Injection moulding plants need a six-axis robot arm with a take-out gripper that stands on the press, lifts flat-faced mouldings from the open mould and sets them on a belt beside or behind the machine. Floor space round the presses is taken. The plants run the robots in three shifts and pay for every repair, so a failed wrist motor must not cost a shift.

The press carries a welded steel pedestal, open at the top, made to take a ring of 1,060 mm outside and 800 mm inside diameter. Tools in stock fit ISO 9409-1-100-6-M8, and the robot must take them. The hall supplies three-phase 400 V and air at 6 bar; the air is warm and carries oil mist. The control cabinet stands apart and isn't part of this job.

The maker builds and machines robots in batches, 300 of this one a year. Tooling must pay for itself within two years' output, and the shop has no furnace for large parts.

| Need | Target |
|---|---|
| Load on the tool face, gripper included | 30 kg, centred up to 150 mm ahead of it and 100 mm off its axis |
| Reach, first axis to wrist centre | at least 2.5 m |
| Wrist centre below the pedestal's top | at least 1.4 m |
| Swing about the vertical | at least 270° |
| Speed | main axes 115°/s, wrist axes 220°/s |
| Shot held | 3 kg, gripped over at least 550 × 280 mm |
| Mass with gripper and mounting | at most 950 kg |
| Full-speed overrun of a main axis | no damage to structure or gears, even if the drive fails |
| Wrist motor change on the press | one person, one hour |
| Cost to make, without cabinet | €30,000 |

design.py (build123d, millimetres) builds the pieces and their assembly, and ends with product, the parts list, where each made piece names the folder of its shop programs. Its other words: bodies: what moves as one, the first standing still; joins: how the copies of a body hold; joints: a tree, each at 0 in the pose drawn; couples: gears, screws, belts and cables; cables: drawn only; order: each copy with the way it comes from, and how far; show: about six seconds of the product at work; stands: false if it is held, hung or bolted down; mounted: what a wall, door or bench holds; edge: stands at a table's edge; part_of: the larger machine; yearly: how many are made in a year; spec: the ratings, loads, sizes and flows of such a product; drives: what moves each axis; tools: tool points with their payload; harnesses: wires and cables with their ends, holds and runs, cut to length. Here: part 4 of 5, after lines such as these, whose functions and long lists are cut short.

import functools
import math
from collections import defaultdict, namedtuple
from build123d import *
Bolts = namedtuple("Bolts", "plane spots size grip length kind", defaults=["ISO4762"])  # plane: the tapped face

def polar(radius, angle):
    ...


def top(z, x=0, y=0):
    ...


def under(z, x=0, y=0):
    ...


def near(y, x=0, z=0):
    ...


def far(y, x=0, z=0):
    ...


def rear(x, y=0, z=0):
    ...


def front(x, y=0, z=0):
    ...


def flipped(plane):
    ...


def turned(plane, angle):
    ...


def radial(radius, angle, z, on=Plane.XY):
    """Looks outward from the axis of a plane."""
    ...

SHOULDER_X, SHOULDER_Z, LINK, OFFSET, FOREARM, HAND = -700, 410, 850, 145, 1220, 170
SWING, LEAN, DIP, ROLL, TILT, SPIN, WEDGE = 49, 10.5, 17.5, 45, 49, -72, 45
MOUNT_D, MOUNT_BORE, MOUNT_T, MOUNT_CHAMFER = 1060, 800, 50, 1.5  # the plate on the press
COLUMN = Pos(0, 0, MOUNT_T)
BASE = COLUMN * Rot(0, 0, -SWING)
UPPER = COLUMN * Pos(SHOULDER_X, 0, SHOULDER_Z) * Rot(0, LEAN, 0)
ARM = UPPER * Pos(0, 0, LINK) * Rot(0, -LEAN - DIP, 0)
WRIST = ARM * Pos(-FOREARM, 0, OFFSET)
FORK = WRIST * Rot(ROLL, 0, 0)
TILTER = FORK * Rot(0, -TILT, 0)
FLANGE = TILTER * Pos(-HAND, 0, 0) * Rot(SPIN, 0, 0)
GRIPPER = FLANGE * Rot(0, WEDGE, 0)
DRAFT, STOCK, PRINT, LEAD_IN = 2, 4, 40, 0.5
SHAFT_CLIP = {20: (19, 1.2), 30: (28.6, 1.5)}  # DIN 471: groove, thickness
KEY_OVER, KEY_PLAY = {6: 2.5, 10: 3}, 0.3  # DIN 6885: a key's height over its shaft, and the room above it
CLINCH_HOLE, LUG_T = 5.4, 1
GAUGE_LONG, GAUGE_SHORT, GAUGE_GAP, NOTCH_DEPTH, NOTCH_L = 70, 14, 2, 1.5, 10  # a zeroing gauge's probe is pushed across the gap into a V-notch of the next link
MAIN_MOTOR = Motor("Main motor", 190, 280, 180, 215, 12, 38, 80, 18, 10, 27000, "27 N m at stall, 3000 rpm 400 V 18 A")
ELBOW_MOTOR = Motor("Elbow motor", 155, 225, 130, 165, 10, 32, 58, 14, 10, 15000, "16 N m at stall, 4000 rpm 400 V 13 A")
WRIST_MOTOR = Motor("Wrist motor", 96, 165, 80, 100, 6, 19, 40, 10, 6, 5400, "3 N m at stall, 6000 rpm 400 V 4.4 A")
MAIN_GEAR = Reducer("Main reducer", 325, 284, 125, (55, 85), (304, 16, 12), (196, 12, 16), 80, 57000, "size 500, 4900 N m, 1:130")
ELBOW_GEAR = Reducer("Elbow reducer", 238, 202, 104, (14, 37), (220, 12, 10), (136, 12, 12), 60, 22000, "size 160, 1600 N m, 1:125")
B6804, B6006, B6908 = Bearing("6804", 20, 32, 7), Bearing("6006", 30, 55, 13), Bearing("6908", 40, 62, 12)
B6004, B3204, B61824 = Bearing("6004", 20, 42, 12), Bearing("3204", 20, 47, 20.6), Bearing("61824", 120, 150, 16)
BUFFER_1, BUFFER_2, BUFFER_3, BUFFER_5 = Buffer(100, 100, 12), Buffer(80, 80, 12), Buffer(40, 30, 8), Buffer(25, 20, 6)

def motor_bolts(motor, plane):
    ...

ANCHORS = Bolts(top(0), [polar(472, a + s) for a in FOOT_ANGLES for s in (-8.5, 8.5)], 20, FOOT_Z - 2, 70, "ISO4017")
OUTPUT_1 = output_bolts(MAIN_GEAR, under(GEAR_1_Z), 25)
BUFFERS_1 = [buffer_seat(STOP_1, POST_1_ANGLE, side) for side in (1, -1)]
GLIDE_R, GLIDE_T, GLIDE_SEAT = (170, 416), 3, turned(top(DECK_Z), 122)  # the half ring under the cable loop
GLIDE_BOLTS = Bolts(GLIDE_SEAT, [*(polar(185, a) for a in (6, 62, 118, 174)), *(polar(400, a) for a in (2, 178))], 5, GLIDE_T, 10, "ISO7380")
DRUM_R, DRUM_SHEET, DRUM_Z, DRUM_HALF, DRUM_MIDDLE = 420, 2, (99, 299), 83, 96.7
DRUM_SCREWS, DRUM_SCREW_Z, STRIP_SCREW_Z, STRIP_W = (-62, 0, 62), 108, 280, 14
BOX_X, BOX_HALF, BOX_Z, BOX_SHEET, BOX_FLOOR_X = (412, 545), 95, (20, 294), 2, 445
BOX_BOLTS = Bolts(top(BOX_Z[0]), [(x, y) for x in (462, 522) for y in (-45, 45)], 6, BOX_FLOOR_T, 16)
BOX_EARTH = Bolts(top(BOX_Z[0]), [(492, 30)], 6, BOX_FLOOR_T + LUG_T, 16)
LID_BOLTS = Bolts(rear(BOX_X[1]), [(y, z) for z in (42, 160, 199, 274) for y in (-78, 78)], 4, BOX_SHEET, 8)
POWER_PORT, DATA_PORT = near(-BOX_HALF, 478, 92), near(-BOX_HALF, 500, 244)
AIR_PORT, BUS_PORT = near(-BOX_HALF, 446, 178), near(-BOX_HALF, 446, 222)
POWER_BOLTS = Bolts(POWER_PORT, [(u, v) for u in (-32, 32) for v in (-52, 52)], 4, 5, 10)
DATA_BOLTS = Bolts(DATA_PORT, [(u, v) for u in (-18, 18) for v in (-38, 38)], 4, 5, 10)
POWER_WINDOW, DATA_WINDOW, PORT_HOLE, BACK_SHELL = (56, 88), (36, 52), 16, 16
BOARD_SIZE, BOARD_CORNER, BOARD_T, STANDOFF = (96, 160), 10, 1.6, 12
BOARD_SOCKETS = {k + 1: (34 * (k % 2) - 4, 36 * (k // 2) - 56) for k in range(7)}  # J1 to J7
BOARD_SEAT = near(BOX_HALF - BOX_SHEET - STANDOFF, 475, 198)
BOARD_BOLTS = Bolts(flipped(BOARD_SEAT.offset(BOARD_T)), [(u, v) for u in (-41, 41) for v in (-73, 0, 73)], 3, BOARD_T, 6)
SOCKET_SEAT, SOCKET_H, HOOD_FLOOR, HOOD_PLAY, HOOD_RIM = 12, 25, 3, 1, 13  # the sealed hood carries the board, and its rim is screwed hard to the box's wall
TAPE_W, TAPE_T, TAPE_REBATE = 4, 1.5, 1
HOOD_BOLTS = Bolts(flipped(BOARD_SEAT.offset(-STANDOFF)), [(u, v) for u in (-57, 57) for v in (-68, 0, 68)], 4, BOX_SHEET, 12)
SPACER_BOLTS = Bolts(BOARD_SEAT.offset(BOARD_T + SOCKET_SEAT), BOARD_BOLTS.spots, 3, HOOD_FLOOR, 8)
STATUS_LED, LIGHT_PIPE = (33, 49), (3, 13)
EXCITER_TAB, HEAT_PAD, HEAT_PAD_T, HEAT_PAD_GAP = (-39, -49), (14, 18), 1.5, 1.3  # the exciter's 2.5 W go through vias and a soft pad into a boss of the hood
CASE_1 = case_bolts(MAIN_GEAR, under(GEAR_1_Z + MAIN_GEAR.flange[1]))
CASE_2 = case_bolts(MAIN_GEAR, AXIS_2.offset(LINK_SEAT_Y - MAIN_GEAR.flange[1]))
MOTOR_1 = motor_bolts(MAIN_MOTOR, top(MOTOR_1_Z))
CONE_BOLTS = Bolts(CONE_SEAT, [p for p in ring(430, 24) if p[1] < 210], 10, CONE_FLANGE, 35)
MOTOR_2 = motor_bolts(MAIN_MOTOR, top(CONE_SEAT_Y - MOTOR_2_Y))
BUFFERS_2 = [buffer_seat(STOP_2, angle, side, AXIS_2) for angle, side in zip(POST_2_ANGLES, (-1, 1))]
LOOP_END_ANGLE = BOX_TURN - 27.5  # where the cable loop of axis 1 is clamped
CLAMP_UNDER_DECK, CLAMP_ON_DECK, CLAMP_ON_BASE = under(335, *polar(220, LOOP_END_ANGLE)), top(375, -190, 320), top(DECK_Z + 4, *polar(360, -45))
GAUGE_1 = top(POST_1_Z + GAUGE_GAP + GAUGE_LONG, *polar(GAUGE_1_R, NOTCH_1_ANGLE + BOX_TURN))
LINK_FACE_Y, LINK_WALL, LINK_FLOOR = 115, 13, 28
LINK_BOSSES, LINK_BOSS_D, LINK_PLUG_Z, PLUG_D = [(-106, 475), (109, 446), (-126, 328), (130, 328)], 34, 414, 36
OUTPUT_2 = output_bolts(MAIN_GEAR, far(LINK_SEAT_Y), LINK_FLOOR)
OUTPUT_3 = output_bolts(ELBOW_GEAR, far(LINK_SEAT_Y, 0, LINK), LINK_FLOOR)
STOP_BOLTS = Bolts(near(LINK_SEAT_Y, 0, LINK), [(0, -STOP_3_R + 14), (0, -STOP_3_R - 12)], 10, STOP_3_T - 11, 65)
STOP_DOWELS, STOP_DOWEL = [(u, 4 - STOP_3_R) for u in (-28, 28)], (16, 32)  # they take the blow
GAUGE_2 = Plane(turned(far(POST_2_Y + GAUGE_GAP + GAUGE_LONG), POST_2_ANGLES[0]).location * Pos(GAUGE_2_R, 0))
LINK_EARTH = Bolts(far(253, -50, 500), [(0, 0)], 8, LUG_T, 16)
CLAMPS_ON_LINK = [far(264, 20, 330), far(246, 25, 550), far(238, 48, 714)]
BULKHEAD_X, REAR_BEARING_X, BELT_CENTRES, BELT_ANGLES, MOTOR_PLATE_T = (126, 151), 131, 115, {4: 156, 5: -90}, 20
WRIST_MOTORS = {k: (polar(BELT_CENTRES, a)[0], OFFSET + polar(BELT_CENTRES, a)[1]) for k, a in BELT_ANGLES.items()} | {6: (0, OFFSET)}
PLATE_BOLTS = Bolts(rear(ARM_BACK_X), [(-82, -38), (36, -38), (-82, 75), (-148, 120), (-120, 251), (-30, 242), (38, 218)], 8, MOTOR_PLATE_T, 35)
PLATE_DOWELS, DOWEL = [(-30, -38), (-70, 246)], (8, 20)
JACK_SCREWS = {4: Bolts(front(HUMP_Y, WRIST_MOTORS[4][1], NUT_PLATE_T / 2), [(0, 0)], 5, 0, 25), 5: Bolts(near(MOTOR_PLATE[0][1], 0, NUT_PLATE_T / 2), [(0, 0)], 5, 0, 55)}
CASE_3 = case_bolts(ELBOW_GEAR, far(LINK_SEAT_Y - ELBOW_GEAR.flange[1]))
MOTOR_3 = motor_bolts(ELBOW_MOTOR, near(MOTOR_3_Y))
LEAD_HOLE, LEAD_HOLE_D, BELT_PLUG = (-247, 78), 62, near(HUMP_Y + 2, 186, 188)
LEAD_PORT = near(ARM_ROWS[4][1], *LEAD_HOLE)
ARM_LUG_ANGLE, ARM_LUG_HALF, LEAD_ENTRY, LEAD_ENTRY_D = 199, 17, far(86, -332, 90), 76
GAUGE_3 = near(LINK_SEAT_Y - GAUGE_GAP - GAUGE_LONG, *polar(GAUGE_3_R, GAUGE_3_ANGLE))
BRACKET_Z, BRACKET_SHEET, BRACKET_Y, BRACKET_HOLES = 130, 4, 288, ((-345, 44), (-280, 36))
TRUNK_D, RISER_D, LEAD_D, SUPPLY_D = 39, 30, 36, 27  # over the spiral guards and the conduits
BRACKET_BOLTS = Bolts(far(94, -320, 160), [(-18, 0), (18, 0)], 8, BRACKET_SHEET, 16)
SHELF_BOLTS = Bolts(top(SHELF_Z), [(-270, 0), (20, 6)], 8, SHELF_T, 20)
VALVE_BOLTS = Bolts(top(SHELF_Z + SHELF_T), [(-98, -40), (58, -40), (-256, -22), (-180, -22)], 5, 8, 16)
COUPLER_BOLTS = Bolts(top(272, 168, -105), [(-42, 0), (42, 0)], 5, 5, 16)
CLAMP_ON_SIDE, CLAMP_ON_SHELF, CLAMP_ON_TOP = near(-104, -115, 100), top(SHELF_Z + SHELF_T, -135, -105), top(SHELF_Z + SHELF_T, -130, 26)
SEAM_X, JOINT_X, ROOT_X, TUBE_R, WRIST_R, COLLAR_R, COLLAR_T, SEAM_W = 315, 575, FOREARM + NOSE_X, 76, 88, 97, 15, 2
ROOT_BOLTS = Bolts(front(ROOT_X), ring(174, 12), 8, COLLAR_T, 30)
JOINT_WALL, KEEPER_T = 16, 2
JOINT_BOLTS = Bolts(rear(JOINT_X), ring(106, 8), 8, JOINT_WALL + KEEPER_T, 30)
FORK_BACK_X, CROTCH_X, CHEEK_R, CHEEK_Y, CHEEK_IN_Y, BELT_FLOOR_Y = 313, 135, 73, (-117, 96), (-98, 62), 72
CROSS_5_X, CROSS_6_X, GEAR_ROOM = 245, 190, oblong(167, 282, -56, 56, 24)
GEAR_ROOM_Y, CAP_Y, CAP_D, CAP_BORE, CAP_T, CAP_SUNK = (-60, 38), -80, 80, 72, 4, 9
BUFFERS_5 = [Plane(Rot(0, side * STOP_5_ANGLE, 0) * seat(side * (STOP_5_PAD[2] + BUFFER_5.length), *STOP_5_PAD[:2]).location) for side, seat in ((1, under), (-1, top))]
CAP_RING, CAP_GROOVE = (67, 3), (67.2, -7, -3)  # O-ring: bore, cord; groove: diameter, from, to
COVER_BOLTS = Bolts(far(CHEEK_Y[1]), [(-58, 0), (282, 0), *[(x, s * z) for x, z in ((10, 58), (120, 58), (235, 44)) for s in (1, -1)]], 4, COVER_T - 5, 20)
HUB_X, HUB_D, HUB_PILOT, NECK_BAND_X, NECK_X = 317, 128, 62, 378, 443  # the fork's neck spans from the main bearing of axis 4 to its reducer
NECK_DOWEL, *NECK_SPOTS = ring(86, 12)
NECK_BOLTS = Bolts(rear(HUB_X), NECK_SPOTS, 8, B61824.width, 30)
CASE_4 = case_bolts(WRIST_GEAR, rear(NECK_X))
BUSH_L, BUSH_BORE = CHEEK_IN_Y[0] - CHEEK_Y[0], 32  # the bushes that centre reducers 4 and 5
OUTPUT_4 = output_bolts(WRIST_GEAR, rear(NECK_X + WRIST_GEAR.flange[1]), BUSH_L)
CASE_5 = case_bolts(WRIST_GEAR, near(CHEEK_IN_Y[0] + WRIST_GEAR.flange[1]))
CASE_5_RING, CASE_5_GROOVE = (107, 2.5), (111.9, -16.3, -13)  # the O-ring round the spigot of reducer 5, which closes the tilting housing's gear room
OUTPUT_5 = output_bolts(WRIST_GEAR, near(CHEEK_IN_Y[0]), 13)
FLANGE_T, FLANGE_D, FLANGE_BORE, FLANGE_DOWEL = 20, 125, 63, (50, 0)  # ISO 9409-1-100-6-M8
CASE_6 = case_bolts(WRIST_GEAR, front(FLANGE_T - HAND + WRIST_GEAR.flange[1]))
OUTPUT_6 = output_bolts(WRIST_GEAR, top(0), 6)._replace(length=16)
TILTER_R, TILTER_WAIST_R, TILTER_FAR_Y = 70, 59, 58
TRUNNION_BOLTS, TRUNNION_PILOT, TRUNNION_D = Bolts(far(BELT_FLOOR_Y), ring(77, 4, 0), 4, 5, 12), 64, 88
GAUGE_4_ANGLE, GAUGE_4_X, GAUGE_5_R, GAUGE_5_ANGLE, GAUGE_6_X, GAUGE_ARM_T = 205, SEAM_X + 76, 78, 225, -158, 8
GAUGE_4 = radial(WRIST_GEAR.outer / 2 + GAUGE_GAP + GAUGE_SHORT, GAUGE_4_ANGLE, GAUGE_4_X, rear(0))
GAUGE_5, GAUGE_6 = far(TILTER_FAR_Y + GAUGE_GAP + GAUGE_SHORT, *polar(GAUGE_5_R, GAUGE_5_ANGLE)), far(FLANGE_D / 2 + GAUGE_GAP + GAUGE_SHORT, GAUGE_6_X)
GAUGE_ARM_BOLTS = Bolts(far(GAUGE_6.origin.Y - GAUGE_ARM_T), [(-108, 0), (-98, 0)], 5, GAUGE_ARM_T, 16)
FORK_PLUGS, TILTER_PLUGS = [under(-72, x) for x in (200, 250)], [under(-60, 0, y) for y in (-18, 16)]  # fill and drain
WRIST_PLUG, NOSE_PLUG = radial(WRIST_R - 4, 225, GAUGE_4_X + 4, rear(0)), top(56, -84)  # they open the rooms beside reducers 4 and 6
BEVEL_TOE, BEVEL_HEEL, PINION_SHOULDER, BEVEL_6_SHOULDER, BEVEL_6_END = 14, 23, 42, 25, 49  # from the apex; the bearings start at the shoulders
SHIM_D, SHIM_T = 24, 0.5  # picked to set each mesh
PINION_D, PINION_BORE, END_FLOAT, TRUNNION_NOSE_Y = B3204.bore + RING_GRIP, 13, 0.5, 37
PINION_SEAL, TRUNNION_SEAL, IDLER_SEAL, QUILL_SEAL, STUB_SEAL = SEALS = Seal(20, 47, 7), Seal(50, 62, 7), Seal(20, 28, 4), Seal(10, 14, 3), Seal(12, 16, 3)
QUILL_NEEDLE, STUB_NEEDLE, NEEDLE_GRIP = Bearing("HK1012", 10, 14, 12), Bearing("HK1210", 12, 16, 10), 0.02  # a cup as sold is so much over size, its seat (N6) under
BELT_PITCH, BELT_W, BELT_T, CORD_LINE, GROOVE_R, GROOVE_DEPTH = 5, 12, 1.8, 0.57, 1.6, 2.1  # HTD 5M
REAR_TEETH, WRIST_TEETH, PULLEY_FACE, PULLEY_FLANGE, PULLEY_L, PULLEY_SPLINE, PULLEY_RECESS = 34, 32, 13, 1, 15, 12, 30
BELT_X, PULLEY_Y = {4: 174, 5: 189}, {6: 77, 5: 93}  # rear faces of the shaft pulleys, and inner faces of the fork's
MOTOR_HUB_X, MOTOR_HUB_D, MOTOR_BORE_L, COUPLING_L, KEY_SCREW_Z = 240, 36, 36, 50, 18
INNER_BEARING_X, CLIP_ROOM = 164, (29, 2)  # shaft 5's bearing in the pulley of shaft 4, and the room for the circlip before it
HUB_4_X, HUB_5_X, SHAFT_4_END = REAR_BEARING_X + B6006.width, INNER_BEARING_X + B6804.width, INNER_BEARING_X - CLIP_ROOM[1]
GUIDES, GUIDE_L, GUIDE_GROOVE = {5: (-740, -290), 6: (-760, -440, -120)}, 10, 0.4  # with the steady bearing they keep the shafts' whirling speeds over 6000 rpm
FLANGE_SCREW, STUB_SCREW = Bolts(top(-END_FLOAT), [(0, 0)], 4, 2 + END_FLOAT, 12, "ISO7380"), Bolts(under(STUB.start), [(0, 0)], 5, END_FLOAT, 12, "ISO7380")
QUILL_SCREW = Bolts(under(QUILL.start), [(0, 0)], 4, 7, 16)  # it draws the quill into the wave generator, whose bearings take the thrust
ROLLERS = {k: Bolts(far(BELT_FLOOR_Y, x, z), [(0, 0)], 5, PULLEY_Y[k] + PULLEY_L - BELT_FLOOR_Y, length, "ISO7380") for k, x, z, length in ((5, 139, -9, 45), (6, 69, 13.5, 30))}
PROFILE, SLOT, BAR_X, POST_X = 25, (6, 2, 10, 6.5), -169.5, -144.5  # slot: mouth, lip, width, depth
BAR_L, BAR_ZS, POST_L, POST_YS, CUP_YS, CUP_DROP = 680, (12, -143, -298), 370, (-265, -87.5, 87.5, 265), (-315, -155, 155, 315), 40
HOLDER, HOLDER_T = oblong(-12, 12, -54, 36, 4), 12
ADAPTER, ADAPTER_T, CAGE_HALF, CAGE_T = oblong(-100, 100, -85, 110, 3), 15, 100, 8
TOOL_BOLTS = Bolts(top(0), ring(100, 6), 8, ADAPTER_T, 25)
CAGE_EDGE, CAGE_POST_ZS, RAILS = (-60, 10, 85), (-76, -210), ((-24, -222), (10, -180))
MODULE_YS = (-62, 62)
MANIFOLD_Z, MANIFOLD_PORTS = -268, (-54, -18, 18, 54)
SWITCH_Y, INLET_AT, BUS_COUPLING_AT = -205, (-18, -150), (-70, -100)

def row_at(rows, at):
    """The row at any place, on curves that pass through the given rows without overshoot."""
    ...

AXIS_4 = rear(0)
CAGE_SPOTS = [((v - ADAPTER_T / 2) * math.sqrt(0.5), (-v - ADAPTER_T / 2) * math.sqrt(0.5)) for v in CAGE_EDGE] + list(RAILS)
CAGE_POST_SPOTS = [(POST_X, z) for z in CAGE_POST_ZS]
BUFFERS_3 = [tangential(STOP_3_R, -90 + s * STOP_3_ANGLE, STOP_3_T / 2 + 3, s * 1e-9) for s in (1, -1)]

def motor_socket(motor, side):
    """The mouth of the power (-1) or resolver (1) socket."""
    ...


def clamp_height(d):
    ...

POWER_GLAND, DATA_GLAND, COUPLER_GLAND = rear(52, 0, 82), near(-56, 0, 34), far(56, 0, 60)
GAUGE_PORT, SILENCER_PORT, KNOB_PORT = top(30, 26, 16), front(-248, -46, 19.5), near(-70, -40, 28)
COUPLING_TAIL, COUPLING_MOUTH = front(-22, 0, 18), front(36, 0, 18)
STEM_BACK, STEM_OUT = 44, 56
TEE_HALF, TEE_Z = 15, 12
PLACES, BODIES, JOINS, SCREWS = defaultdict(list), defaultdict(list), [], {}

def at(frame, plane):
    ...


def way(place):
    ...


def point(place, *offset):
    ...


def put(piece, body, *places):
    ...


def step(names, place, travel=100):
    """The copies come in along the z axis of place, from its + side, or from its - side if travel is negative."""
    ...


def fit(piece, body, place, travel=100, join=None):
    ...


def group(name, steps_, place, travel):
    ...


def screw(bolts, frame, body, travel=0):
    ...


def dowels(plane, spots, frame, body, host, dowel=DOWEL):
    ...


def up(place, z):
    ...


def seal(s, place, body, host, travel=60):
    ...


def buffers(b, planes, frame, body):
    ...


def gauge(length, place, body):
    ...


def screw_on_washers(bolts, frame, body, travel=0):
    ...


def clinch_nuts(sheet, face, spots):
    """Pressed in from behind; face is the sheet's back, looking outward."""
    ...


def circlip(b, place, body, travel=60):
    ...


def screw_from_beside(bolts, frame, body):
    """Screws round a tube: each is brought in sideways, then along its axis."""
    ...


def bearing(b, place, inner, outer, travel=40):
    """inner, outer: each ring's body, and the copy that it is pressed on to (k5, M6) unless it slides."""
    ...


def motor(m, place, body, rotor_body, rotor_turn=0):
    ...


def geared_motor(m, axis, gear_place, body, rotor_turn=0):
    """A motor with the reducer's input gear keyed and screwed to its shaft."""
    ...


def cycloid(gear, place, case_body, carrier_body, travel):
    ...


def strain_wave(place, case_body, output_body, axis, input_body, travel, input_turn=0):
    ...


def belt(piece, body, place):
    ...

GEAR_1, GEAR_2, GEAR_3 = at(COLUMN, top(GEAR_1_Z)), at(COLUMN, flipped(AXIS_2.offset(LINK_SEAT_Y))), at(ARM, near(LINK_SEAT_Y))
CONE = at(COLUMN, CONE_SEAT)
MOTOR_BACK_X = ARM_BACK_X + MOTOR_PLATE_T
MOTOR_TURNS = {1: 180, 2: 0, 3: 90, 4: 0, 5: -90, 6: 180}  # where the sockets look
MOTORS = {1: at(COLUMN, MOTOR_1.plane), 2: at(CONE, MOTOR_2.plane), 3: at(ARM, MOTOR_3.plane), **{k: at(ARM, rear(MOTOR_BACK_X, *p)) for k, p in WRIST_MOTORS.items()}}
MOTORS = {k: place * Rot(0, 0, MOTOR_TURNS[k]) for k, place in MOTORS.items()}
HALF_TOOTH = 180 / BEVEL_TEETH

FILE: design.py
SHAFT_TURN = ROLL + HALF_TOOTH  # a tooth of each bevel gear lies in its pinion's gap
SHAFT = at(ARM, turned(rear(0, 0, OFFSET), SHAFT_TURN))
CLAMPS = {  # piece, body, place, bore
    "base": ("Trunk clamp", "base", at(BASE, turned(CLAMP_ON_BASE, -135)), TRUNK_D),
    "under deck": ("Trunk clamp", "column", at(COLUMN, turned(CLAMP_UNDER_DECK, -90 - LOOP_END_ANGLE)), TRUNK_D),
    "deck": ("Riser clamp", "column", at(COLUMN, turned(CLAMP_ON_DECK, 180)), RISER_D),
    "link": ("Riser clamp", "link arm", at(UPPER, turned(CLAMPS_ON_LINK[0], -70)), RISER_D),
    "lead": ("Lead clamp", "link arm", at(UPPER, turned(CLAMPS_ON_LINK[1], -125)), LEAD_D),
    "supply": ("Supply clamp", "link arm", at(UPPER, turned(CLAMPS_ON_LINK[2], -160)), SUPPLY_D),
    "side": ("Lead clamp", "arm", at(ARM, CLAMP_ON_SIDE), LEAD_D),
    "top": ("Supply clamp", "arm", at(ARM, turned(CLAMP_ON_TOP, -20)), SUPPLY_D),
    "shelf": ("Supply clamp", "arm", at(ARM, turned(CLAMP_ON_SHELF, 192)), SUPPLY_D)}
HOLDS = {}


def clamp(name):
    piece, body, place, d = CLAMPS[name]
    done = fit(piece, body, place, 20)
    HOLDS[name] = {"by": done["put"][0], "at": point(place, 0, 0, clamp_height(d)), "along": way(at(place, rear(0)))}
    return done


def carrier_turn(names, turn_):
    """Turns what the output of a reducer carries to the link that it is bolted to."""
    for name in names["put"]:
        piece, number = name.rsplit("-", 1)
        if piece.split()[-1] in ("carrier", "disc", "crank", "Flexspline"):
            PLACES[piece][int(number) - 1] = turn_ * PLACES[piece][int(number) - 1]
    return names


def about(place, angle):
    return place * Rot(0, 0, angle) * place.inverse()


def base_and_column():
    base, glide = fit("Base frame", "base", BASE, -300), [fit("Glide plate", "base", at(BASE, GLIDE_SEAT)), screw(GLIDE_BOLTS, BASE, "base")]
    column = [fit("Rotating column", "column", COLUMN),
              carrier_turn(cycloid(MAIN_GEAR, GEAR_1, "column", "base", -260), about(COLUMN, -SWING)), screw(CASE_1, COLUMN, "column"), clamp("under deck"),
              *group("base", [base, *glide, clamp("base"), *buffers(BUFFER_1, BUFFERS_1, BASE, "base")], BASE, -300), screw(OUTPUT_1, BASE, "base")]
    return [fit("Mounting plate", "base", BASE), *group("base and column", column, BASE, 100), *screw_from_beside(ANCHORS, BASE, "base"),
            *geared_motor(MAIN_MOTOR, 1, GEAR_1, "column", -MOTOR_TURNS[1]), screw(MOTOR_1, COLUMN, "column"),
            carrier_turn(cycloid(MAIN_GEAR, GEAR_2, "column", "link arm", -450), about(GEAR_2, -LEAN)), screw(CASE_2, COLUMN, "column"),
            fit("Motor cone", "column", CONE, 200), screw(CONE_BOLTS, COLUMN, "column"),
            *geared_motor(MAIN_MOTOR, 2, GEAR_2, "column"), screw(MOTOR_2, CONE, "column"),
            *buffers(BUFFER_2, BUFFERS_2, COLUMN, "column"), gauge(GAUGE_LONG, at(COLUMN, GAUGE_1), "column"), clamp("deck")]


def link_arm():
    block = at(UPPER, STOP_BOLTS.plane)
    return [step(put("Link arm", "link arm", UPPER), at(UPPER, far(0)), 400), *screw_on_washers(OUTPUT_2, UPPER, "link arm"),
            dowels(STOP_BOLTS.plane, STOP_DOWELS, UPPER, "link arm", "Link arm-1", STOP_DOWEL), fit("Stop block", "link arm", block), screw(STOP_BOLTS, UPPER, "link arm"),
            *buffers(BUFFER_3, BUFFERS_3, block, "link arm"), gauge(GAUGE_LONG, at(UPPER, GAUGE_2), "link arm"),
            fit("Blanking plug", "link arm", at(UPPER, near(LINK_FACE_Y, 0, LINK_PLUG_Z)), 20, ("Link arm-1", "press")),
            clamp("link"), clamp("lead"), clamp("supply"), screw(LINK_EARTH, UPPER, "link arm")]


def wrist_drives():
    """From the arm's back: the nested shafts, the belts, the plate, and the motors, each of which comes off again by its four screws."""
    guides = lambda k: {"put": put(f"Shaft {k} guide", f"shaft {k}", *(up(SHAFT, x) for x in GUIDES[k])), "in_place": "opened"}
    seat, plate_ = up(SHAFT, REAR_BEARING_X), at(ARM, PLATE_BOLTS.plane)
    outer = [fit("Shaft 4", "shaft 4", SHAFT), fit("Shaft circlip 30", "shaft 4", up(seat, -SHAFT_CLIP[B6006.bore][1]), 40), bearing(B6006, seat, ("shaft 4", "Shaft 4-1"), ("arm", "Arm housing-1"))]
    middle = [fit("Shaft 5", "shaft 5", SHAFT), guides(5), fit("Shaft circlip", "shaft 5", up(SHAFT, INNER_BEARING_X - SHAFT_CLIP[B6804.bore][1]), 40),
              bearing(B6804, up(SHAFT, INNER_BEARING_X), ("shaft 5", "Shaft 5-1"), ("shaft 4", "Shaft 4 pulley-1"))]
    done = [*group("shaft 4", outer, SHAFT, 1100), circlip(B6006, seat, "arm", 100),
            fit("Shaft 4 pulley", "shaft 4", up(seat, B6006.width), 100, ("Shaft 4-1", "glue")),  # retaining compound on the spline
            *group("shaft 5", middle, SHAFT, 1100), fit("Snap ring", "shaft 4", up(SHAFT, HUB_5_X), 60),
            fit("Shaft 5 pulley", "shaft 5", up(SHAFT, HUB_5_X), 60), fit("Shaft circlip", "shaft 5", up(SHAFT, BELT_X[4] + PULLEY_SPLINE), 60),
            *group("shaft 6", [fit("Shaft 6", "shaft 6", SHAFT), guides(6)], SHAFT, 1100),
            *(belt("Motor belt", "arm", at(ARM, turned(rear(BELT_X[k] - (PULLEY_FACE + BELT_W) / 2, 0, OFFSET), angle))) for k, angle in BELT_ANGLES.items()),
            dowels(PLATE_BOLTS.plane, PLATE_DOWELS, ARM, "arm", "Arm housing-1")]
    nuts = [fit("Nut plate", "arm", at(plate_, turned(top(0, *WRIST_MOTORS[k]), angle)), -20) for k, angle in ((4, 180), (5, -90))]
    done += [*group("motor plate", [fit("Motor plate", "arm", plate_), *nuts, *(screw(jack, plate_, "arm") for jack in JACK_SCREWS.values())], plate_, 40), screw(PLATE_BOLTS, ARM, "arm")]
    key_screw = Bolts(rear(WRIST_MOTOR.shaft / 2 + KEY_OVER[WRIST_MOTOR.key], 0, KEY_SCREW_Z), [(0, 0)], 5, 6, 6, "ISO4026")  # like every screw of the robot it goes in with thread locker
    fixed = motor_bolts(WRIST_MOTOR, top(0))
    for k, rotor, piece in ((4, "rotor 4", "Motor 4 pulley"), (5, "rotor 5", "Motor 5 pulley"), (6, "shaft 6", "Shaft coupling")):
        turn_ = SHAFT_TURN - MOTOR_TURNS[k]
        hub = MOTORS[k] * Rot(0, 0, turn_) * under(MOTOR_HUB_X - MOTOR_BACK_X).location
        done += [*group(f"motor {k}", [motor(WRIST_MOTOR, MOTORS[k], "arm", rotor, turn_), fit(piece, rotor, hub, 50), screw(key_screw, hub, rotor, 20)], MOTORS[k], 110),
                 *(screw_on_washers(fixed._replace(length=30), MOTORS[k], "arm", 200) if k in JACK_SCREWS else [screw(fixed, MOTORS[k], "arm", 200)])]
    return done


def bevel_in_seat(piece, body, apex, housing, shoulder=PINION_SHOULDER, sealed=True):
    """A bevel gear with its shim, bearing and circlip, put into its seat from outside; housing: its body and copy."""
    seat, gear = up(apex, shoulder), fit(piece, body, apex)
    bench = [gear, fit("Shim", body, up(seat, -SHIM_T), 80), bearing(B3204, seat, (body, gear["put"][0]), housing, 80), fit("Shaft circlip", body, up(seat, B3204.width), 60)]
    if piece == "Shaft 5 bevel":
        needle = up(apex, BEVEL_TOE + LEAD_IN)
        bench += [seal(STUB_SEAL, up(needle, STUB_NEEDLE.width + END_FLOAT), body, "Shaft 5 bevel-1", -30), fit(f"Needle bearing {STUB_NEEDLE.name}", body, needle, -20, ("Shaft 5 bevel-1", "press"))]
    done = [*group(f"bevel of {body}", bench, apex, 120), circlip(B3204, seat, housing[0])]
    return done + ([seal(PINION_SEAL, up(apex, BELT_FLOOR_Y - PINION_SEAL.width), *housing)] if sealed else [])


def tilting_housing():
    axis_6, flange = at(TILTER, turned(front(0), HALF_TOOTH)), at(FLANGE, front(FLANGE_T))
    gear_5, gear_6 = at(TILTER, flipped(OUTPUT_5.plane)), at(TILTER, rear(FLANGE_T - HAND))
    JOINS.extend(["Reducer O-ring-1", seat, "press"] for seat in ("Tilting housing-1", "Circular spline-2"))  # squeezed 21%
    return [step(put("Tilting housing", "tilter", TILTER), TILTER), *bevel_in_seat("Long pinion", "pinion 6", axis_6, ("tilter", "Tilting housing-1")),
            carrier_turn(strain_wave(gear_6, "tilter", "flange", 6, "pinion 6", -40, -HALF_TOOTH), about(gear_6, SPIN)), screw(CASE_6, TILTER, "tilter"),
            *group("tool flange", [fit("Tool flange", "flange", flange), dowels(top(FLANGE_T), [FLANGE_DOWEL], flange, "flange", "Tool flange-1")], flange, 20), screw(OUTPUT_6, flange, "flange"),
            {"put": put("Reducer O-ring", "tilter", at(TILTER, CASE_5.plane.offset(sum(CASE_5_GROOVE[1:]) / 2))), "in_place": "opened"},
            carrier_turn(strain_wave(gear_5, "tilter", "fork", 5, "quill", -40, TILT), about(gear_5, TILT)), screw(CASE_5, TILTER, "tilter"),
            seal(TRUNNION_SEAL, at(TILTER, far(TILTER_FAR_Y - B6908.width - END_FLOAT - TRUNNION_SEAL.width)), "tilter", "Tilting housing-1"),
            fit("Gauge arm", "tilter", at(TILTER, GAUGE_ARM_BOLTS.plane), 20), screw(GAUGE_ARM_BOLTS, TILTER, "tilter"), gauge(GAUGE_SHORT, at(TILTER, GAUGE_6), "tilter"),
            *(fit("Grease plug", "tilter", at(TILTER, plane), 20) for plane in (*TILTER_PLUGS, NOSE_PLUG))]


def trunnion():
    """The hollow pinion takes its first bearing on the bench, and goes in by a split collar on that outer ring; the second bearing is pressed on both rings at once."""
    axis_5, idler, end = at(FORK, far(0)), at(TILTER, far(0)), PULLEY_Y[6] + PULLEY_L - LEAD_IN
    seats = ("idler 6", "Hollow pinion-1"), ("fork", "Trunnion-1")
    return [fit("Trunnion", "fork", axis_5), bearing(B6908, up(axis_5, TILTER_FAR_Y - B6908.width), ("fork", "Trunnion-1"), ("tilter", "Tilting housing-1"), -30),
            fit("Seal sleeve", "fork", axis_5, -30, ("Trunnion-1", "press")), seal(IDLER_SEAL, up(axis_5, PINION_SHOULDER + B6804.width + 1), "fork", "Trunnion-1", -30),
            *group("idler", [fit("Hollow pinion", "idler 6", idler), fit("Shim", "idler 6", up(idler, PINION_SHOULDER - SHIM_T), 60), bearing(B6804, up(axis_5, PINION_SHOULDER), *seats, 60),
                             fit(f"Needle bearing {QUILL_NEEDLE.name}", "idler 6", up(idler, end - QUILL_SEAL.width - END_FLOAT - QUILL_NEEDLE.width), 20, ("Hollow pinion-1", "press")),
                             seal(QUILL_SEAL, up(idler, end - QUILL_SEAL.width), "idler 6", "Hollow pinion-1", 20)], idler, -70),
            bearing(B6004, up(axis_5, PULLEY_Y[6] - B6004.width), *seats, 30),
            fit("Wrist pulley", "idler 6", up(idler, PULLEY_Y[6]), 30), fit("Shaft circlip", "idler 6", up(idler, PULLEY_Y[6] + PULLEY_SPLINE), 20)]

def wrist():
    """Tilting housing, fork, wrist housing and extension: a closed unit, built, shimmed and filled aside."""
    fork, axis_5, mouth, along = ("fork", "Wrist fork-1"), at(FORK, far(0)), at(FORK, near(CAP_Y + CAP_SUNK, CROSS_5_X)), up(SHAFT, -FOREARM)
    cross = {6: at(FORK, far(0, CROSS_6_X)), 5: at(FORK, far(0, CROSS_5_X))}

    def flange(k, body, place):
        seat = up(place, PULLEY_Y[k] + PULLEY_SPLINE)
        return [fit("Pulley flange", body, seat, 20), screw(FLANGE_SCREW, seat, body)]

    def belt_drive(k):
        return [fit("Wrist pulley", f"cross shaft {k}", up(cross[k], PULLEY_Y[k]), 30), belt(f"Axis {k} belt", "fork", up(axis_5, PULLEY_Y[k] + PULLEY_L - (PULLEY_FACE + BELT_W) / 2)),
                *flange(k, f"cross shaft {k}", cross[k]), fit(f"Tension roller {k}", "fork", at(FORK, ROLLERS[k].plane), 50), screw(ROLLERS[k], FORK, "fork")]

    done = [step(put("Wrist fork", "fork", FORK), FORK), *bevel_in_seat("Shaft 5 bevel", "shaft 5", up(along, CROSS_5_X), fork),
            *bevel_in_seat("Shaft 6 bevel", "shaft 6", at(along, under(CROSS_6_X)), fork, BEVEL_6_SHOULDER, sealed=False),
            fit("Stub shaft", "shaft 6", along, 220), *screw_on_washers(STUB_SCREW, along, "shaft 6"), fit(f"End cap {B3204.outer}", "fork", at(FORK, front(CROTCH_X)), 20, (fork[1], "press")),
            fit("Sleeve 6", "shaft 6", along, 30, ("Stub shaft-1", "glue")),  # retaining compound on the spline
            fit("Sleeve 5", "shaft 5", along, 130, ("Shaft 5 bevel-1", "press")),
            *buffers(BUFFER_5, BUFFERS_5, FORK, "fork"), *group("tilting housing", tilting_housing(), at(FORK, front(0)), 200),
            fit("Centring bush", "fork", up(axis_5, CHEEK_Y[0]), -40, (fork[1], "press")), *group("trunnion", trunnion(), axis_5, 120), screw(TRUNNION_BOLTS, FORK, "fork"), screw(OUTPUT_5, FORK, "fork"),
            *bevel_in_seat("Short pinion", "cross shaft 6", cross[6], fork), *bevel_in_seat("Long pinion", "cross shaft 5", cross[5], fork), *belt_drive(6),
            fit("Quill shaft", "quill", axis_5, 200), screw(QUILL_SCREW, axis_5, "quill", 60), fit(f"End cap {BUSH_BORE}", "fork", at(FORK, near(CHEEK_Y[0] + LEAD_IN)), 20, ("Centring bush-1", "press")),
            fit("Quill pulley", "quill", up(axis_5, PULLEY_Y[5]), 30), *belt_drive(5), *flange(5, "quill", axis_5),
            fit("Belt cover", "fork", at(FORK, COVER_BOLTS.plane), 30), screw(COVER_BOLTS, FORK, "fork"), gauge(GAUGE_SHORT, at(FORK, GAUGE_5), "fork")]
    cap = [fit("Gear room cap", "fork", mouth), {"put": put("Cap O-ring", "fork", up(mouth, sum(CAP_GROOVE[1:]) / 2)), "in_place": "opened"}]
    JOINS.extend(["Cap O-ring-1", seat, "press"] for seat in ("Gear room cap-1", fork[1]))  # squeezed 20%
    done += [*group("cap", cap, mouth, 40), fit(f"Circlip {CAP_D}", "fork", up(mouth, CAP_T), 30), *(fit("Grease plug", "fork", at(FORK, plane), 30) for plane in FORK_PLUGS)]
    neck, gear_4, keeper = at(FORK, turned(AXIS_4, GAUGE_4_ANGLE)), at(FORK, flipped(OUTPUT_4.plane)), at(WRIST, rear(JOINT_X + JOINT_WALL))
    housing = [step(put("Wrist housing", "arm", WRIST), SHAFT), fit("Centring bush", "arm", at(WRIST, flipped(OUTPUT_4.plane.offset(BUSH_L))), 200, ("Wrist housing-1", "press"))]
    return done + [dowels(NECK_BOLTS.plane, [NECK_DOWEL], FORK, *fork),
                   *group("neck", [fit("Fork neck", "fork", neck), bearing(B61824, up(neck, HUB_X), ("fork", "Fork neck-1"), ("arm", "Wrist housing-1"), -30)], neck, 100), screw(NECK_BOLTS, FORK, "fork", 140),
                   carrier_turn(strain_wave(gear_4, "fork", "arm", 4, "shaft 4", -40, -HALF_TOOTH), about(gear_4, ROLL)), screw(CASE_4, FORK, "fork"),
                   *group("wrist housing", housing, SHAFT, 200), screw(OUTPUT_4, WRIST, "arm"), gauge(GAUGE_SHORT, at(WRIST, GAUGE_4), "arm"), fit("Grease plug", "arm", at(WRIST, WRIST_PLUG), 20),
                   step(put("Arm extension", "arm", WRIST), SHAFT), bearing(B6006, up(keeper, -B6006.width), ("shaft 4", None), ("arm", "Arm extension-1"), 240),
                   fit("Bearing keeper", "arm", keeper, 240), screw(JOINT_BOLTS, WRIST, "arm")]


def arm():
    bench = [step(put("Arm housing", "arm", ARM), ARM), *wrist_drives(),
             carrier_turn(cycloid(ELBOW_GEAR, GEAR_3, "arm", "link arm", -260), about(GEAR_3, -LEAN - DIP)), screw(CASE_3, ARM, "arm"), gauge(GAUGE_LONG, at(ARM, GAUGE_3), "arm")]
    shelf = at(ARM, VALVE_BOLTS.plane)
    done = [*group("arm", bench, GEAR_3, 500), *screw_on_washers(OUTPUT_3, UPPER, "link arm"),
            *geared_motor(ELBOW_MOTOR, 3, GEAR_3, "arm", -MOTOR_TURNS[3]), screw(MOTOR_3, ARM, "arm"),
            *group("wrist", wrist(), SHAFT, -500), *screw_from_beside(ROOT_BOLTS, WRIST, "arm"),
            *(fit(f"Grommet {d}", "arm", at(ARM, plane), 30, ("Arm housing-1", "press")) for d, plane in ((LEAD_HOLE_D, LEAD_PORT), (LEAD_ENTRY_D, LEAD_ENTRY))),
            fit("Blanking plug", "arm", at(ARM, BELT_PLUG), 20, ("Arm housing-1", "press")), clamp("side"),
            step(put("Conduit bracket", "arm", ARM), at(ARM, far(0)), 30), screw(BRACKET_BOLTS, ARM, "arm")]
    for name, (x, _) in zip(("Lead bush", "Supply bush"), BRACKET_HOLES):
        place = at(ARM, top(BRACKET_Z, x, BRACKET_Y))
        done.append(fit(name, "arm", place, -30, ("Conduit bracket-1", "clamp")))
        HOLDS[name.lower()] = {"by": f"{name}-1", "at": point(place, 0, 0, 2), "along": way(place)}
    valve = put("Air valve", "arm", shelf) + put("Valve knob", "arm", at(shelf, KNOB_PORT)) + put("Pressure switch", "arm", at(shelf, near(-70, 2, 25)))
    shut_off = put("Shut-off valve", "arm", shelf) + put("Silencer", "arm", at(shelf, SILENCER_PORT))
    return done + [fit("Valve shelf", "arm", at(ARM, SHELF_BOLTS.plane)), screw(SHELF_BOLTS, ARM, "arm"), clamp("top"), clamp("shelf"),
                   step(valve, shelf), step(shut_off, shelf), screw(VALVE_BOLTS, ARM, "arm"),
                   fit("Tool connector", "arm", at(ARM, turned(COUPLER_BOLTS.plane, 90))), screw(COUPLER_BOLTS, ARM, "arm")]


def connector_box():
    board = at(BASE, BOARD_SEAT)
    spacers = put("Board spacer", "base", *(board * Pos(u, v, BOARD_T) for u, v in BOARD_BOLTS.spots))
    face = up(board, BOARD_T + SOCKET_SEAT + HOOD_FLOOR)
    sockets = [put("Resolver socket" if k < 7 else "Data socket", "base", board * Pos(*spot, BOARD_T))[0] for k, spot in BOARD_SOCKETS.items()]
    JOINS.extend([name, "Resolver board-1", "solder"] for name in sockets)  # once nuts and screws are tight, so that the board lies free of strain
    card = [fit("Resolver board", "base", board), fit("Exciter amplifier", "base", at(board, under(0, *EXCITER_TAB)), 20, ("Resolver board-1", "solder"))]
    hood = [fit("Resolver hood", "base", at(face, under(0))), step(sockets, board, -50), step(put("Lock nut", "base", *(face * Pos(*spot) for spot in BOARD_SOCKETS.values())), face, 20),
            step(spacers, board, -40), screw(SPACER_BOLTS, BASE, "base"),  # with sealant
            fit("Light pipe", "base", face * Pos(*STATUS_LED), 20, ("Resolver hood-1", "press")),
            fit("Thermal pad", "base", at(board, under(BOARD_T + HEAT_PAD_GAP, *EXCITER_TAB)), 30, ("Resolver hood-1", "glue")),
            *group("board", card, board, -30), screw(BOARD_BOLTS, BASE, "base", 20),
            fit("Hood seal", "base", at(BASE, HOOD_BOLTS.plane.offset(-TAPE_REBATE)), 20, ("Resolver hood-1", "glue"))]
    box = [step(put("Connector box", "base", BASE), BASE), fit("Box floor", "base", at(BASE, BOX_BOLTS.plane), -20, ("Connector box-1", "weld")),  # a 2 mm TIG fillet along all three walls
           *(clinch_nuts("Connector box-1", at(BASE, bolts.plane.offset(-BOX_SHEET)), bolts.spots) for bolts in (POWER_BOLTS, DATA_BOLTS, LID_BOLTS)),
           *group("hood", hood, BASE, 220), screw(HOOD_BOLTS, BASE, "base")]
    for piece, bolts in (("Motor connector", POWER_BOLTS), ("Data connector", DATA_BOLTS)):
        box += [fit(piece, "base", at(BASE, bolts.plane), 30), screw(bolts, BASE, "base")]
    for piece, port in (("Air bulkhead", AIR_PORT), ("Bus socket", BUS_PORT)):
        box += [fit(piece, "base", at(BASE, port), 30), fit("Lock nut", "base", at(BASE, flipped(port.offset(-BOX_SHEET))), 30)]
    return [*group("connector box", box, at(BASE, rear(0)), 200), screw(BOX_BOLTS, BASE, "base"), screw(BOX_EARTH, BASE, "base")]


def drum_half(side):
    """Both halves go on at the free side; the first is slid round under the shoulder."""
    half = BASE * Rot(0, 0, side * DRUM_MIDDLE)
    sheet = fit("Drum half", "base", half)
    nuts = [clinch_nuts(sheet["put"][0], at(half, radial(DRUM_R, angle, STRIP_SCREW_Z)), [(0, 0)]) for angle in DRUM_SCREWS[::2]]
    done = group(f"{'far' if side > 0 else 'near'} drum half", [sheet, *nuts], at(BASE, radial(0, DRUM_MIDDLE, 0)), 450)
    if side < 0:
        done[1]["turn"] = {"at": point(BASE), "axis": way(BASE), "angle": 2 * DRUM_MIDDLE}
    for angle in DRUM_SCREWS:
        low, high = (radial(DRUM_R + DRUM_SHEET, angle, z) for z in (DRUM_SCREW_Z, STRIP_SCREW_Z))
        if angle:
            done += [fit("Drum strip", "base", at(half, low), 20), screw(Bolts(high, [(0, 0)], 4, DRUM_SHEET, 6), half, "base")]
        done.append(screw(Bolts(low, [(0, 0)], 5, DRUM_SHEET if angle else 0, 12), half, "base"))
    return done


FRAME_BACK_X, FRAME_FRONT_X = POST_X + PROFILE / 2, BAR_X - PROFILE / 2
BANK, REGULATOR = at(GRIPPER, rear(FRAME_BACK_X, 0, MANIFOLD_Z)), at(GRIPPER, rear(FRAME_BACK_X, POST_YS[0], MANIFOLD_Z))
SWITCH, MODULE = at(GRIPPER, rear(BAR_X + PROFILE / 2, SWITCH_Y, BAR_ZS[2])), at(GRIPPER, rear(RAILS[1][0] + PROFILE / 2, 0, RAILS[1][1]))
INLET, BUS_COUPLING = at(GRIPPER, turned(near(-CAGE_HALF - CAGE_T, *INLET_AT), 70)), at(FLANGE, rear(0, *BUS_COUPLING_AT))
FITTINGS = {(y, z): at(GRIPPER, rear(FRAME_FRONT_X - HOLDER_T + STEM_BACK, y, z - CUP_DROP)) for y in CUP_YS for z in BAR_ZS}
FITTING_NAMES = {}


def gripper():
    back, face, body = at(GRIPPER, rear(0)), at(FLANGE, front(0)), "flange"
    foot = lambda place, spots: screw(Bolts(top(0), spots, 5, 8, 25), place, body)
    holders = [at(GRIPPER, turned(front(FRAME_FRONT_X, y, z), 180)) for y, z in FITTINGS]
    for (y, z), place in FITTINGS.items():
        FITTING_NAMES[y, z] = put("Elbow fitting" if z == BAR_ZS[0] else "Tee fitting", body, place)[0]
    frame = [step(put("Frame bar", body, *(at(GRIPPER, far(0, BAR_X, z)) for z in BAR_ZS)), back),
             step(put("Frame post", body, *(GRIPPER * Pos(POST_X, y, BAR_ZS[1]) for y in POST_YS)), back),
             *screw_on_washers(Bolts(rear(FRAME_BACK_X), [(y, z) for y in POST_YS for z in BAR_ZS], 5, 0, 45), GRIPPER, body),
             step(put("Cup holder", body, *holders), back, -30), screw(Bolts(front(FRAME_FRONT_X), [(y, -z) for y, z in FITTINGS], 5, HOLDER_T, 30), GRIPPER, body),
             step(put("Cup stem", body, *(p * Pos(0, -CUP_DROP, HOLDER_T) for p in holders)), back, -60),
             step(put("Suction cup", body, *(p * Pos(0, -CUP_DROP, HOLDER_T + STEM_OUT) for p in holders)), back, -20), step(list(FITTING_NAMES.values()), back, 20),
             step(put("Valve bank", body, BANK) + put("Vacuum ejector", body, *(BANK * Pos(y, 0, 22) for y in range(-60, 61, 24))), back), foot(BANK, [(y, 0) for y in POST_YS[1:3]]),
             fit("Regulator", body, REGULATOR), foot(REGULATOR, [(0, 0)]), fit("Pressure gauge", body, at(REGULATOR, GAUGE_PORT), 30),
             fit("Vacuum switch", body, SWITCH), foot(SWITCH, [(0, 0)])]
    sides = (near(-CAGE_HALF), 1), (far(CAGE_HALF), -1)
    cage = [step(put("Adapter plate", body, at(FLANGE, rear(-ADAPTER_T))), face, 20), screw(TOOL_BOLTS, face, body),
            fit("Side plate", body, at(GRIPPER, near(CAGE_HALF + CAGE_T)), -30),
            step(put("Frame rail", body, *(at(GRIPPER, far(0, *p)) for p in RAILS)), at(GRIPPER, near(0)), 30), fit("Side plate", body, at(GRIPPER, sides[0][0]), 30),
            *(screw(Bolts(plane, [(x, s * z) for x, z in CAGE_SPOTS], 6, CAGE_T, 20), GRIPPER, body) for plane, s in sides),
            fit("Bus module", body, MODULE), foot(MODULE, [(y, 0) for y in MODULE_YS]), fit("Air inlet", body, INLET, 20), fit("Bus coupling", body, BUS_COUPLING, 20)]
    return [*cage, *group("gripper frame", frame, back, -150),
            *(fit("Clamp lever", body, at(GRIPPER, turned(near(-CAGE_HALF - CAGE_T, *p), -80)), 30) for p in CAGE_POST_SPOTS),
            screw(Bolts(sides[1][0], [(x, -z) for x, z in CAGE_POST_SPOTS], 5, CAGE_T, 25), GRIPPER, body)]


ORDER = [*base_and_column(), *drum_half(-1), *link_arm(), *arm(), *connector_box(), *drum_half(1),
         step(put("Box lid", "base", BASE), at(BASE, rear(0)), 150), fit("Box cover", "base", at(BASE, LID_BOLTS.plane), 20), screw(LID_BOLTS, BASE, "base"), *gripper()]


# The controller's cabinet is left out; it holds the fuses of all rails, and its stop circuit cuts the drives and drops the brakes.
#   400 V from six drive modules, 18 / 18 / 13 / 4.4 / 4.4 / 4.4 A at stall, 2.6 times that for a second: motor connector, one cable to each motor
#     the cores are sized for a work cycle, in which a motor draws up to 70% of its stall current on average; in a standstill only axes 2 and 3 draw much
#   earth: a core to each motor, which earths column and arm through its bare flange; a wire and a screw each for box with base, and for the link arm
#   24 V brake outputs, 1.2 A at most each: two more cores of the same cables
#   24 V 0.4 A and RS-485: data connector to J7 of the resolver board, fused there; 3.3 V is made on the board
#   resolvers and winding sensors: J1 to J6 of the resolver board, one screened cable to each motor; the plugs' shells bond the screens to the board's hood
#   24 V 1 A and fieldbus: bus socket, tool connector, air valve, spiral cable, bus module; that feeds the valve bank and reads the vacuum switch
#   air at 6 bar: bulkhead, air valve, shut-off valve, coiled hose, regulator, ejectors, suction cups

def led(frame, *points):
    return [point(frame, *p) for p in points]


def end(copy, by, place, **more):
    return {"on": copy, "by": by, "at": point(place), "out": way(place), "row": way(at(place, rear(0))), **more}


def earth_lug(copy, bolts, frame, heading):
    seat = at(frame, bolts.plane.offset(bolts.grip - LUG_T)) * Pos(*bolts.spots[0]) * Rot(0, 0, heading)
    return {"on": copy, "by": f"ring M{bolts.size}", "at": point(seat), "out": way(at(seat, rear(0))), "row": way(seat)}


def breakout(frame, spot, along):
    return {"at": point(frame, *spot), "along": way(at(frame, Plane(spot, z_dir=along)))}


def guard(*via):
    return {"via": list(via), "cover": "spiral"}


def conduit(bore_, *via):
    return {"via": list(via), "cover": f"conduit {bore_}"}


def braid(*via):
    return {"via": list(via), "cover": "braid"}


def cable(kind, d, start, finish, cores=()):
    return {"kind": kind, "d": d, "from": start, "to": finish, **({"cores": [[net, str(a), str(b), colour, amps] for net, a, b, colour, amps in cores]} if cores else {})}


def straight(*cores):
    return [(net, pin, pin, colour, amps) for pin, (net, colour, amps) in enumerate(cores, 1)]


def single(name, kind, d, start, finish, via, cores=()):
    return {"name": name, "ends": {"a": start, "b": finish}, "runs": [["a", *via, "b"]], "cables": [cable(kind, d, "a", "b", cores)]}


def hose(name, start, finish, *via, d=6):
    return single(name, "blue PU hose", d, end(start[0], "fitting", start[1]), end(finish[0], "fitting", finish[1]), via)


POWER_CABLES = {1: (4, 13.5, 18), 2: (4, 13.5, 18), 3: (2.5, 12, 13), 4: (0.75, 8, 4.4), 5: (0.75, 8, 4.4), 6: (0.75, 8, 4.4)}  # mm2, diameter, amps
SIGNAL_CABLE = "4x0.34 screened robot cable", 5.4
BUS_CORES = straight(("SCREEN", "bare", 0), ("TOOL_24V", "red", 1), ("TOOL_0V", "black", 1), ("CAN_H", "white", 0.1), ("CAN_L", "blue", 0.1))  # M12, CiA 303-1
CAN_CABLE = "5x0.34 screened twisted-pair robot cable", 5.4  # two pairs and the screen's drain wire
DATA_CORES = straight(("+24V_IN", "brown", 0.4), ("GND", "blue", 0.4), ("BUS_A", "white", 0.1), ("BUS_B", "black", 0.1))
BRANCH_BORE, LEAD_BORE, SUPPLY_BORE = 21, 27, 20


def board_socket(k):
    copy, plug = (f"Resolver socket-{k}", "M12 8") if k < 7 else ("Data socket-1", "M12 4")
    return end(copy, plug, at(BASE, BOARD_SEAT) * Pos(*BOARD_SOCKETS[k], BOARD_T + SOCKET_H), keyed="numbered sleeve")


def robot_harness():
    ends = {"X30": end("Connector box-1", "heavy-duty", at(BASE, flipped(POWER_PORT.offset(-BACK_SHELL))), drawn="Motor connector-1", amps=40),
            "PE box": earth_lug("Box floor-1", BOX_EARTH, BASE, 160), "PE link": earth_lug("Link arm-1", LINK_EARTH, UPPER, 0),
            "air in": end("Air bulkhead-1", "fitting", at(BASE, flipped(AIR_PORT.offset(-16)))), "air out": end("Air valve-1", "fitting", at(ARM, rear(50, -44, 300))),
            "bus in": end("Bus socket-1", "solder", at(BASE, flipped(BUS_PORT.offset(-16)))), "bus out": end("Tool connector-1", "screw", at(ARM, front(133, -105, 288)))}
    cables = [cable("blue PU hose", 8, "air in", "air out"), cable(*CAN_CABLE, "bus in", "bus out", BUS_CORES)]
    for k, (mm2, d, amps) in POWER_CABLES.items():
        housing = f"Main motor housing-{k}" if k < 3 else f"Wrist motor housing-{k - 3}" if k > 3 else "Elbow motor housing-1"
        power, resolver = (at(MOTORS[k], motor_socket(MAIN_MOTOR if k < 3 else WRIST_MOTOR if k > 3 else ELBOW_MOTOR, side)) for side in (-1, 1))
        ends |= {f"XM{k}": end(housing, "M23 6", power, amps=28, keyed="numbered sleeve", fitted_in_place=k > 2),
                 f"XP{k}": end(housing, "M23 12", resolver, keyed="numbered sleeve", fitted_in_place=k > 2),
                 f"J{k}": board_socket(k)}
        cores = ((f"U{k}", "brown", amps), (f"V{k}", "black", amps), ("PE", "green-yellow", 0), (f"BRAKE{k}+", "red 0.75 mm2", 1.2), (f"BRAKE{k}-", "blue 0.75 mm2", 1.2), (f"W{k}", "grey", amps))
        signals = zip(("EXC", f"SIN{k}+", f"COS{k}+", f"PT{k}", "GND", f"SIN{k}-", f"COS{k}-", "GND"), ("white", "green", "grey", "blue", "brown", "yellow", "pink", "red"), [0.05] * 8)
        cables += [cable(f"6x{mm2} screened robot cable 600 V", d, "X30", f"XM{k}", [(net, 6 * k - 6 + pin, *rest) for net, pin, *rest in straight(*cores)]),
                   cable("8x0.14 screened twisted-pair robot cable", 5.4, f"J{k}", f"XP{k}", straight(*signals))]
    holds = {name: HOLDS[name] for name in ("base", "under deck", "deck", "link", "lead", "supply", "lead bush", "supply bush", "side", "top")} | {
        "box": breakout(BASE, (360, -20, 172), (-1, -0.6, 0)), "slot": breakout(COLUMN, (125, 275, 375), (-0.8, 0.4, 0.45)), "beam": breakout(COLUMN, (-30, 318, 412), (-1, 0, 0)),
        "motor 2": breakout(COLUMN, (-575, -245, 245), (-0.8, -0.15, -0.6)), "elbow": breakout(UPPER, (54, 290, 440), (0.05, 0, 1)), "motor 3": breakout(ARM, (20, -135, 112), (1, 0, 0)),
        "motors 4 and 5": breakout(ARM, (185, -128, 52), (1, 0, -0.25)), "valve": breakout(ARM, (20, 16, 292), (1, 0, 0))}
    runs = [["X30", 186, *led(BASE, (465, -40, 110), (425, -12, 158)), "box"], ["air in", 115, "box"], ["bus in", 130, "box"], *([f"J{k}", length, "box"] for k, length in enumerate((145, 175, 140, 170, 150, 185), 1)),
            ["PE box", 215, *led(BASE, (448, 42, 60), (440, 25, 140)), "box"], ["elbow", 135, "PE link"],
            braid("box", 285, *led(BASE, (305, -85, 168), (285, -170, 160)), "base"),
            guard("base", 1425, *led(BASE, *((*polar(r, a), z) for r, a, z in LOOP_1)), "under deck"),  # it rolls on the glide plate
            braid("under deck", 340, *led(COLUMN, (226, 90, 301), (205, 195, 324)), "slot", 169, "beam", 161, "deck"),
            ["slot", 262, "XM1"], ["slot", 290, "XP1"],
            conduit(BRANCH_BORE, "beam", 925, *led(COLUMN, (-130, 275, 412), (-270, 60, 440), (-305, -70, 450), (-350, -180, 430), (-455, -222, 372), (-530, -238, 290)), "motor 2"),
            ["motor 2", 335, *led(COLUMN, (-670, -280, 196), (-718, -370, 208)), "XM2"], ["motor 2", 295, *led(COLUMN, (-645, -290, 205), (-676, -380, 213)), "XP2"],
            guard("deck", 930, *led(COLUMN, (-400, 325, 400), (-620, 325, 370), (-730, 320, 480), (-690, 308, 630)), "link", 115, "elbow"),
            conduit(LEAD_BORE, "elbow", 119, "lead", 935, *led(ARM, (-240, 285, -185), (-400, 288, -155), (-500, 288, -80), (-485, 288, 10), (-388, 288, 50)), "lead bush"),
            conduit(LEAD_BORE, "lead bush", 760, *led(ARM, (-370, 272, 200), (-425, 222, 200), (-432, 175, 125), (-378, 135, 88), (-325, 70, 88), (-262, -60, 78), (-215, -122, 84)), "side", 136, "motor 3"),
            ["motor 3", 285, *led(ARM, (110, -140, 98), (165, -150, 35)), "XM3"], ["motor 3", 255, *led(ARM, (110, -148, 112), (155, -175, 65)), "XP3"],
            {"via": ["motor 3", 185, *led(ARM, (105, -122, 92)), "motors 4 and 5"], "cover": "ties"}, *(["motors 4 and 5", 128, plug] for plug in ("XM4", "XP4", "XM5", "XP5")),
            conduit(SUPPLY_BORE, "elbow", 320, *led(UPPER, (95, 285, 560), (108, 275, 650)), "supply", 650, *led(ARM, (-70, 320, -80), (-130, 400, -75), (-235, 400, -55), (-275, 325, 10)), "supply bush"),
            conduit(SUPPLY_BORE, "supply bush", 560, *led(ARM, (-298, 285, 200), (-360, 250, 238), (-385, 170, 225), (-350, 100, 250), (-275, 70, 286)), "top", 153, "valve"),
            ["valve", 210, *led(ARM, (75, 12, 305), (98, -16, 308), (78, -42, 302)), "air out"], ["valve", 200, *led(ARM, (80, -10, 282), (90, -80, 284)), "bus out"],
            ["valve", 285, *led(ARM, (220, 16, 290)), "XM6"], ["valve", 285, *led(ARM, (130, 10, 290), (220, -14, 290)), "XP6"]]
    earths = [["PE", f"X30.{pin}", f"{lug}.1", "4 mm2 green-yellow flex"] for pin, lug in ((37, "PE box"), (38, "PE link"))]
    return {"name": "Robot", "after": "@connector box", "ends": ends, "holds": holds, "runs": runs, "wires": earths, "cables": cables}


def tool_harnesses():
    port_ = lambda y: end("Bus module-1", "M12 5", MODULE * Pos(y, 0, 32), keyed="numbered sleeve")
    out = [single("Tool bus", *CAN_CABLE, end("Bus coupling-1", "lead", at(BUS_COUPLING, COUPLING_TAIL)), port_(-40), [290, *led(GRIPPER, (90, -140, -72), (135, -125, -135), (150, -65, -175))], BUS_CORES),
           single("Valve bank", *CAN_CABLE, port_(20), end("Valve bank-1", "M12 5", at(BANK, rear(72, -28, 14.5))), [440, *led(GRIPPER, (130, 40, -240), (40, 120, -320), (-85, 155, -305))], BUS_CORES),
           single("Vacuum switch", *SIGNAL_CABLE, port_(0), end("Vacuum switch-1", "lead", at(SWITCH, near(-22, 23, 11))),
                  [515, *led(GRIPPER, (135, -10, -240), (40, -90, -350), (-110, -170, -372))], straight(("TOOL_24V", "brown", 0.1), ("PART_HELD", "white", 0.1), ("TOOL_0V", "blue", 0.1), ("PART_LOST", "black", 0.1))),
           single("Air valve", *CAN_CABLE, end("Tool connector-1", "screw", at(ARM, far(-86, 168, 286))), end("Air valve-1", "M12 5", at(ARM, rear(48, -40, 318))), [190, *led(ARM, (165, -40, 320))], BUS_CORES),
           single("Data", *SIGNAL_CABLE, end("Data connector-1", "screw", at(BASE, flipped(DATA_PORT.offset(-BACK_SHELL)))), board_socket(7), [105], DATA_CORES) | {"after": "@connector box"},
           single("Cabinet data lead", "4x0.34 screened cable, heavy jacket", 16, end("Data connector-1", "mould", at(at(BASE, DATA_PORT), DATA_GLAND)),
                  {"by": "open", "at": point(BASE, 520, -175, -MOUNT_T + 5), "out": [0, 0, 1]}, [243], DATA_CORES),
           hose("Shut-off", ("Air valve-1", at(ARM, front(-90, -30, 296))), ("Shut-off valve-1", at(ARM, rear(-179, -36, 296))), 90, d=8),
           hose("Inlet", ("Air inlet-1", at(INLET, COUPLING_TAIL)), ("Regulator-1", at(REGULATOR, rear(43, 22, 15))), 185, *led(GRIPPER, (-70, -150, -240))),
           hose("Regulated", ("Regulator-1", at(REGULATOR, rear(43, -8, 15))), ("Valve bank-1", at(BANK, front(-72, -22, 15))), 160),
           hose("Sensing", ("Vacuum switch-1", at(SWITCH, top(22, 23, -14))), ("Valve bank-1", at(BANK, front(-72, -37, 15))), 135, *led(GRIPPER, (-105, -160, -312)), d=4)]
    for column, (y, outlet) in enumerate(zip(CUP_YS, MANIFOLD_PORTS), 1):
        mouths = [[(FITTING_NAMES[y, z], at(FITTINGS[y, z], side)) for side in (far(TEE_HALF, 0, TEE_Z), near(-TEE_HALF, 0, TEE_Z))] for z in BAR_ZS]
        out += [hose(f"Cups {column}.{row + 1}", mouths[row][1], mouths[row + 1][0], 130) for row in range(2)]
        out.append(hose(f"Cups {column}.3", mouths[2][1], ("Valve bank-1", at(BANK, near(-44, outlet, 11))), abs(y) + 30, *led(GRIPPER, (-120, (2 * y + outlet) / 3, -368 - abs(y) / 12))))
    return out


def coil(path, radius, pitches):
    """Four points a turn round a path on the arm; pitches: rows of (share of the length, pitch)."""
    axis, through, turns = Edge.make_spline([Vector(p) for p in path]), [], [0]
    while turns[-1] < axis.length:
        turns.append(turns[-1] + row_at(pitches, turns[-1] / axis.length)[1] / 4)
    for k, (here, ahead) in enumerate(zip(turns, turns[1:])):
        along = axis % (here / axis.length)
        plane = turned(Plane(axis @ (here / axis.length), along.cross(Vector(0, 1, 0)), along), 90 * k)
        through.append(("arm", at(at(ARM, plane), Plane((radius, 0, 0), z_dir=(0, math.pi * radius / 2, ahead - here)))))
    return through


def retractile_lines():
    """The spiral air hose and the spiral bus cable inside it: both are bought coiled, and stretch as the wrist turns."""
    free = lambda path: [("arm", at(ARM, Plane(spot, z_dir=along))) for spot, along in path]
    air = [*free(HOSE_LOOP), *coil(COIL_AXIS, COIL_R, COIL_PITCH), *free(HOSE_TAIL), ("flange", at(INLET, COUPLING_MOUTH))]
    bus = [("arm", at(PLACES["Tool connector"][0], COUPLER_GLAND)), *coil([*CORD_START, *COIL_AXIS, *CORD_SAG], CORD_R, CORD_PITCH), ("flange", at(BUS_COUPLING, COUPLING_MOUTH))]
    return [{"d": d, "finish": finish, "through": [[body, point(place), way(place)] for body, place in line]} for d, finish, line in ((10, "#1f4a52 plastic", air), (5.4, "black plastic", bus))]


LOOP_1 = [(375, -75, 150), (385, -110, 152), (365, -135, 172), (305, -146, 230), (232, -128, 295), (220, -70, 301), (220, LOOP_END_ANGLE, 301)]  # radius, angle, height
COIL_AXIS = [(-180, -118, 270), (-235, -138, 205), (-300, -140, 143), (-370, -138, 92), (-454, -128, 48), (-554, -120, 8), (-719, -100, -14), (-880, -95, -62)]
COIL_R, COIL_PITCH = 27, [(0, 42), (0.35, 48), (0.5, 26), (0.7, 28), (0.85, 70), (1, 110)]
HOSE_LOOP = [((-192, -30, 315), (0, 1, 0)), ((-225, 62, 350), (-1, 0.3, 0.4)), ((-262, -10, 378), (0.1, -1, 0.1)), ((-176, -80, 362), (1, -0.4, -0.4)), ((-138, -140, 318), (-0.4, -0.5, -0.8))]
HOSE_TAIL = [((-985, -104, 5), (-1, 0, 0.3)), ((-1156, -112, 25), (-1, 0, 0.15)), ((-1286, -108, 42), (-1, 0.2, 0))]
CORD_START, CORD_SAG = [(55, -105, 327), (-65, -96, 312), (-135, -105, 291)], [(-1025, -80, -105), (-1136, -40, -80), (-1215, -5, -36)]
CORD_R, CORD_PITCH = 8, [(0, 24), (0.2, 16), (0.6, 13), (1, 12)]
HARNESSES, CABLES = [robot_harness(), *tool_harnesses()], retractile_lines()
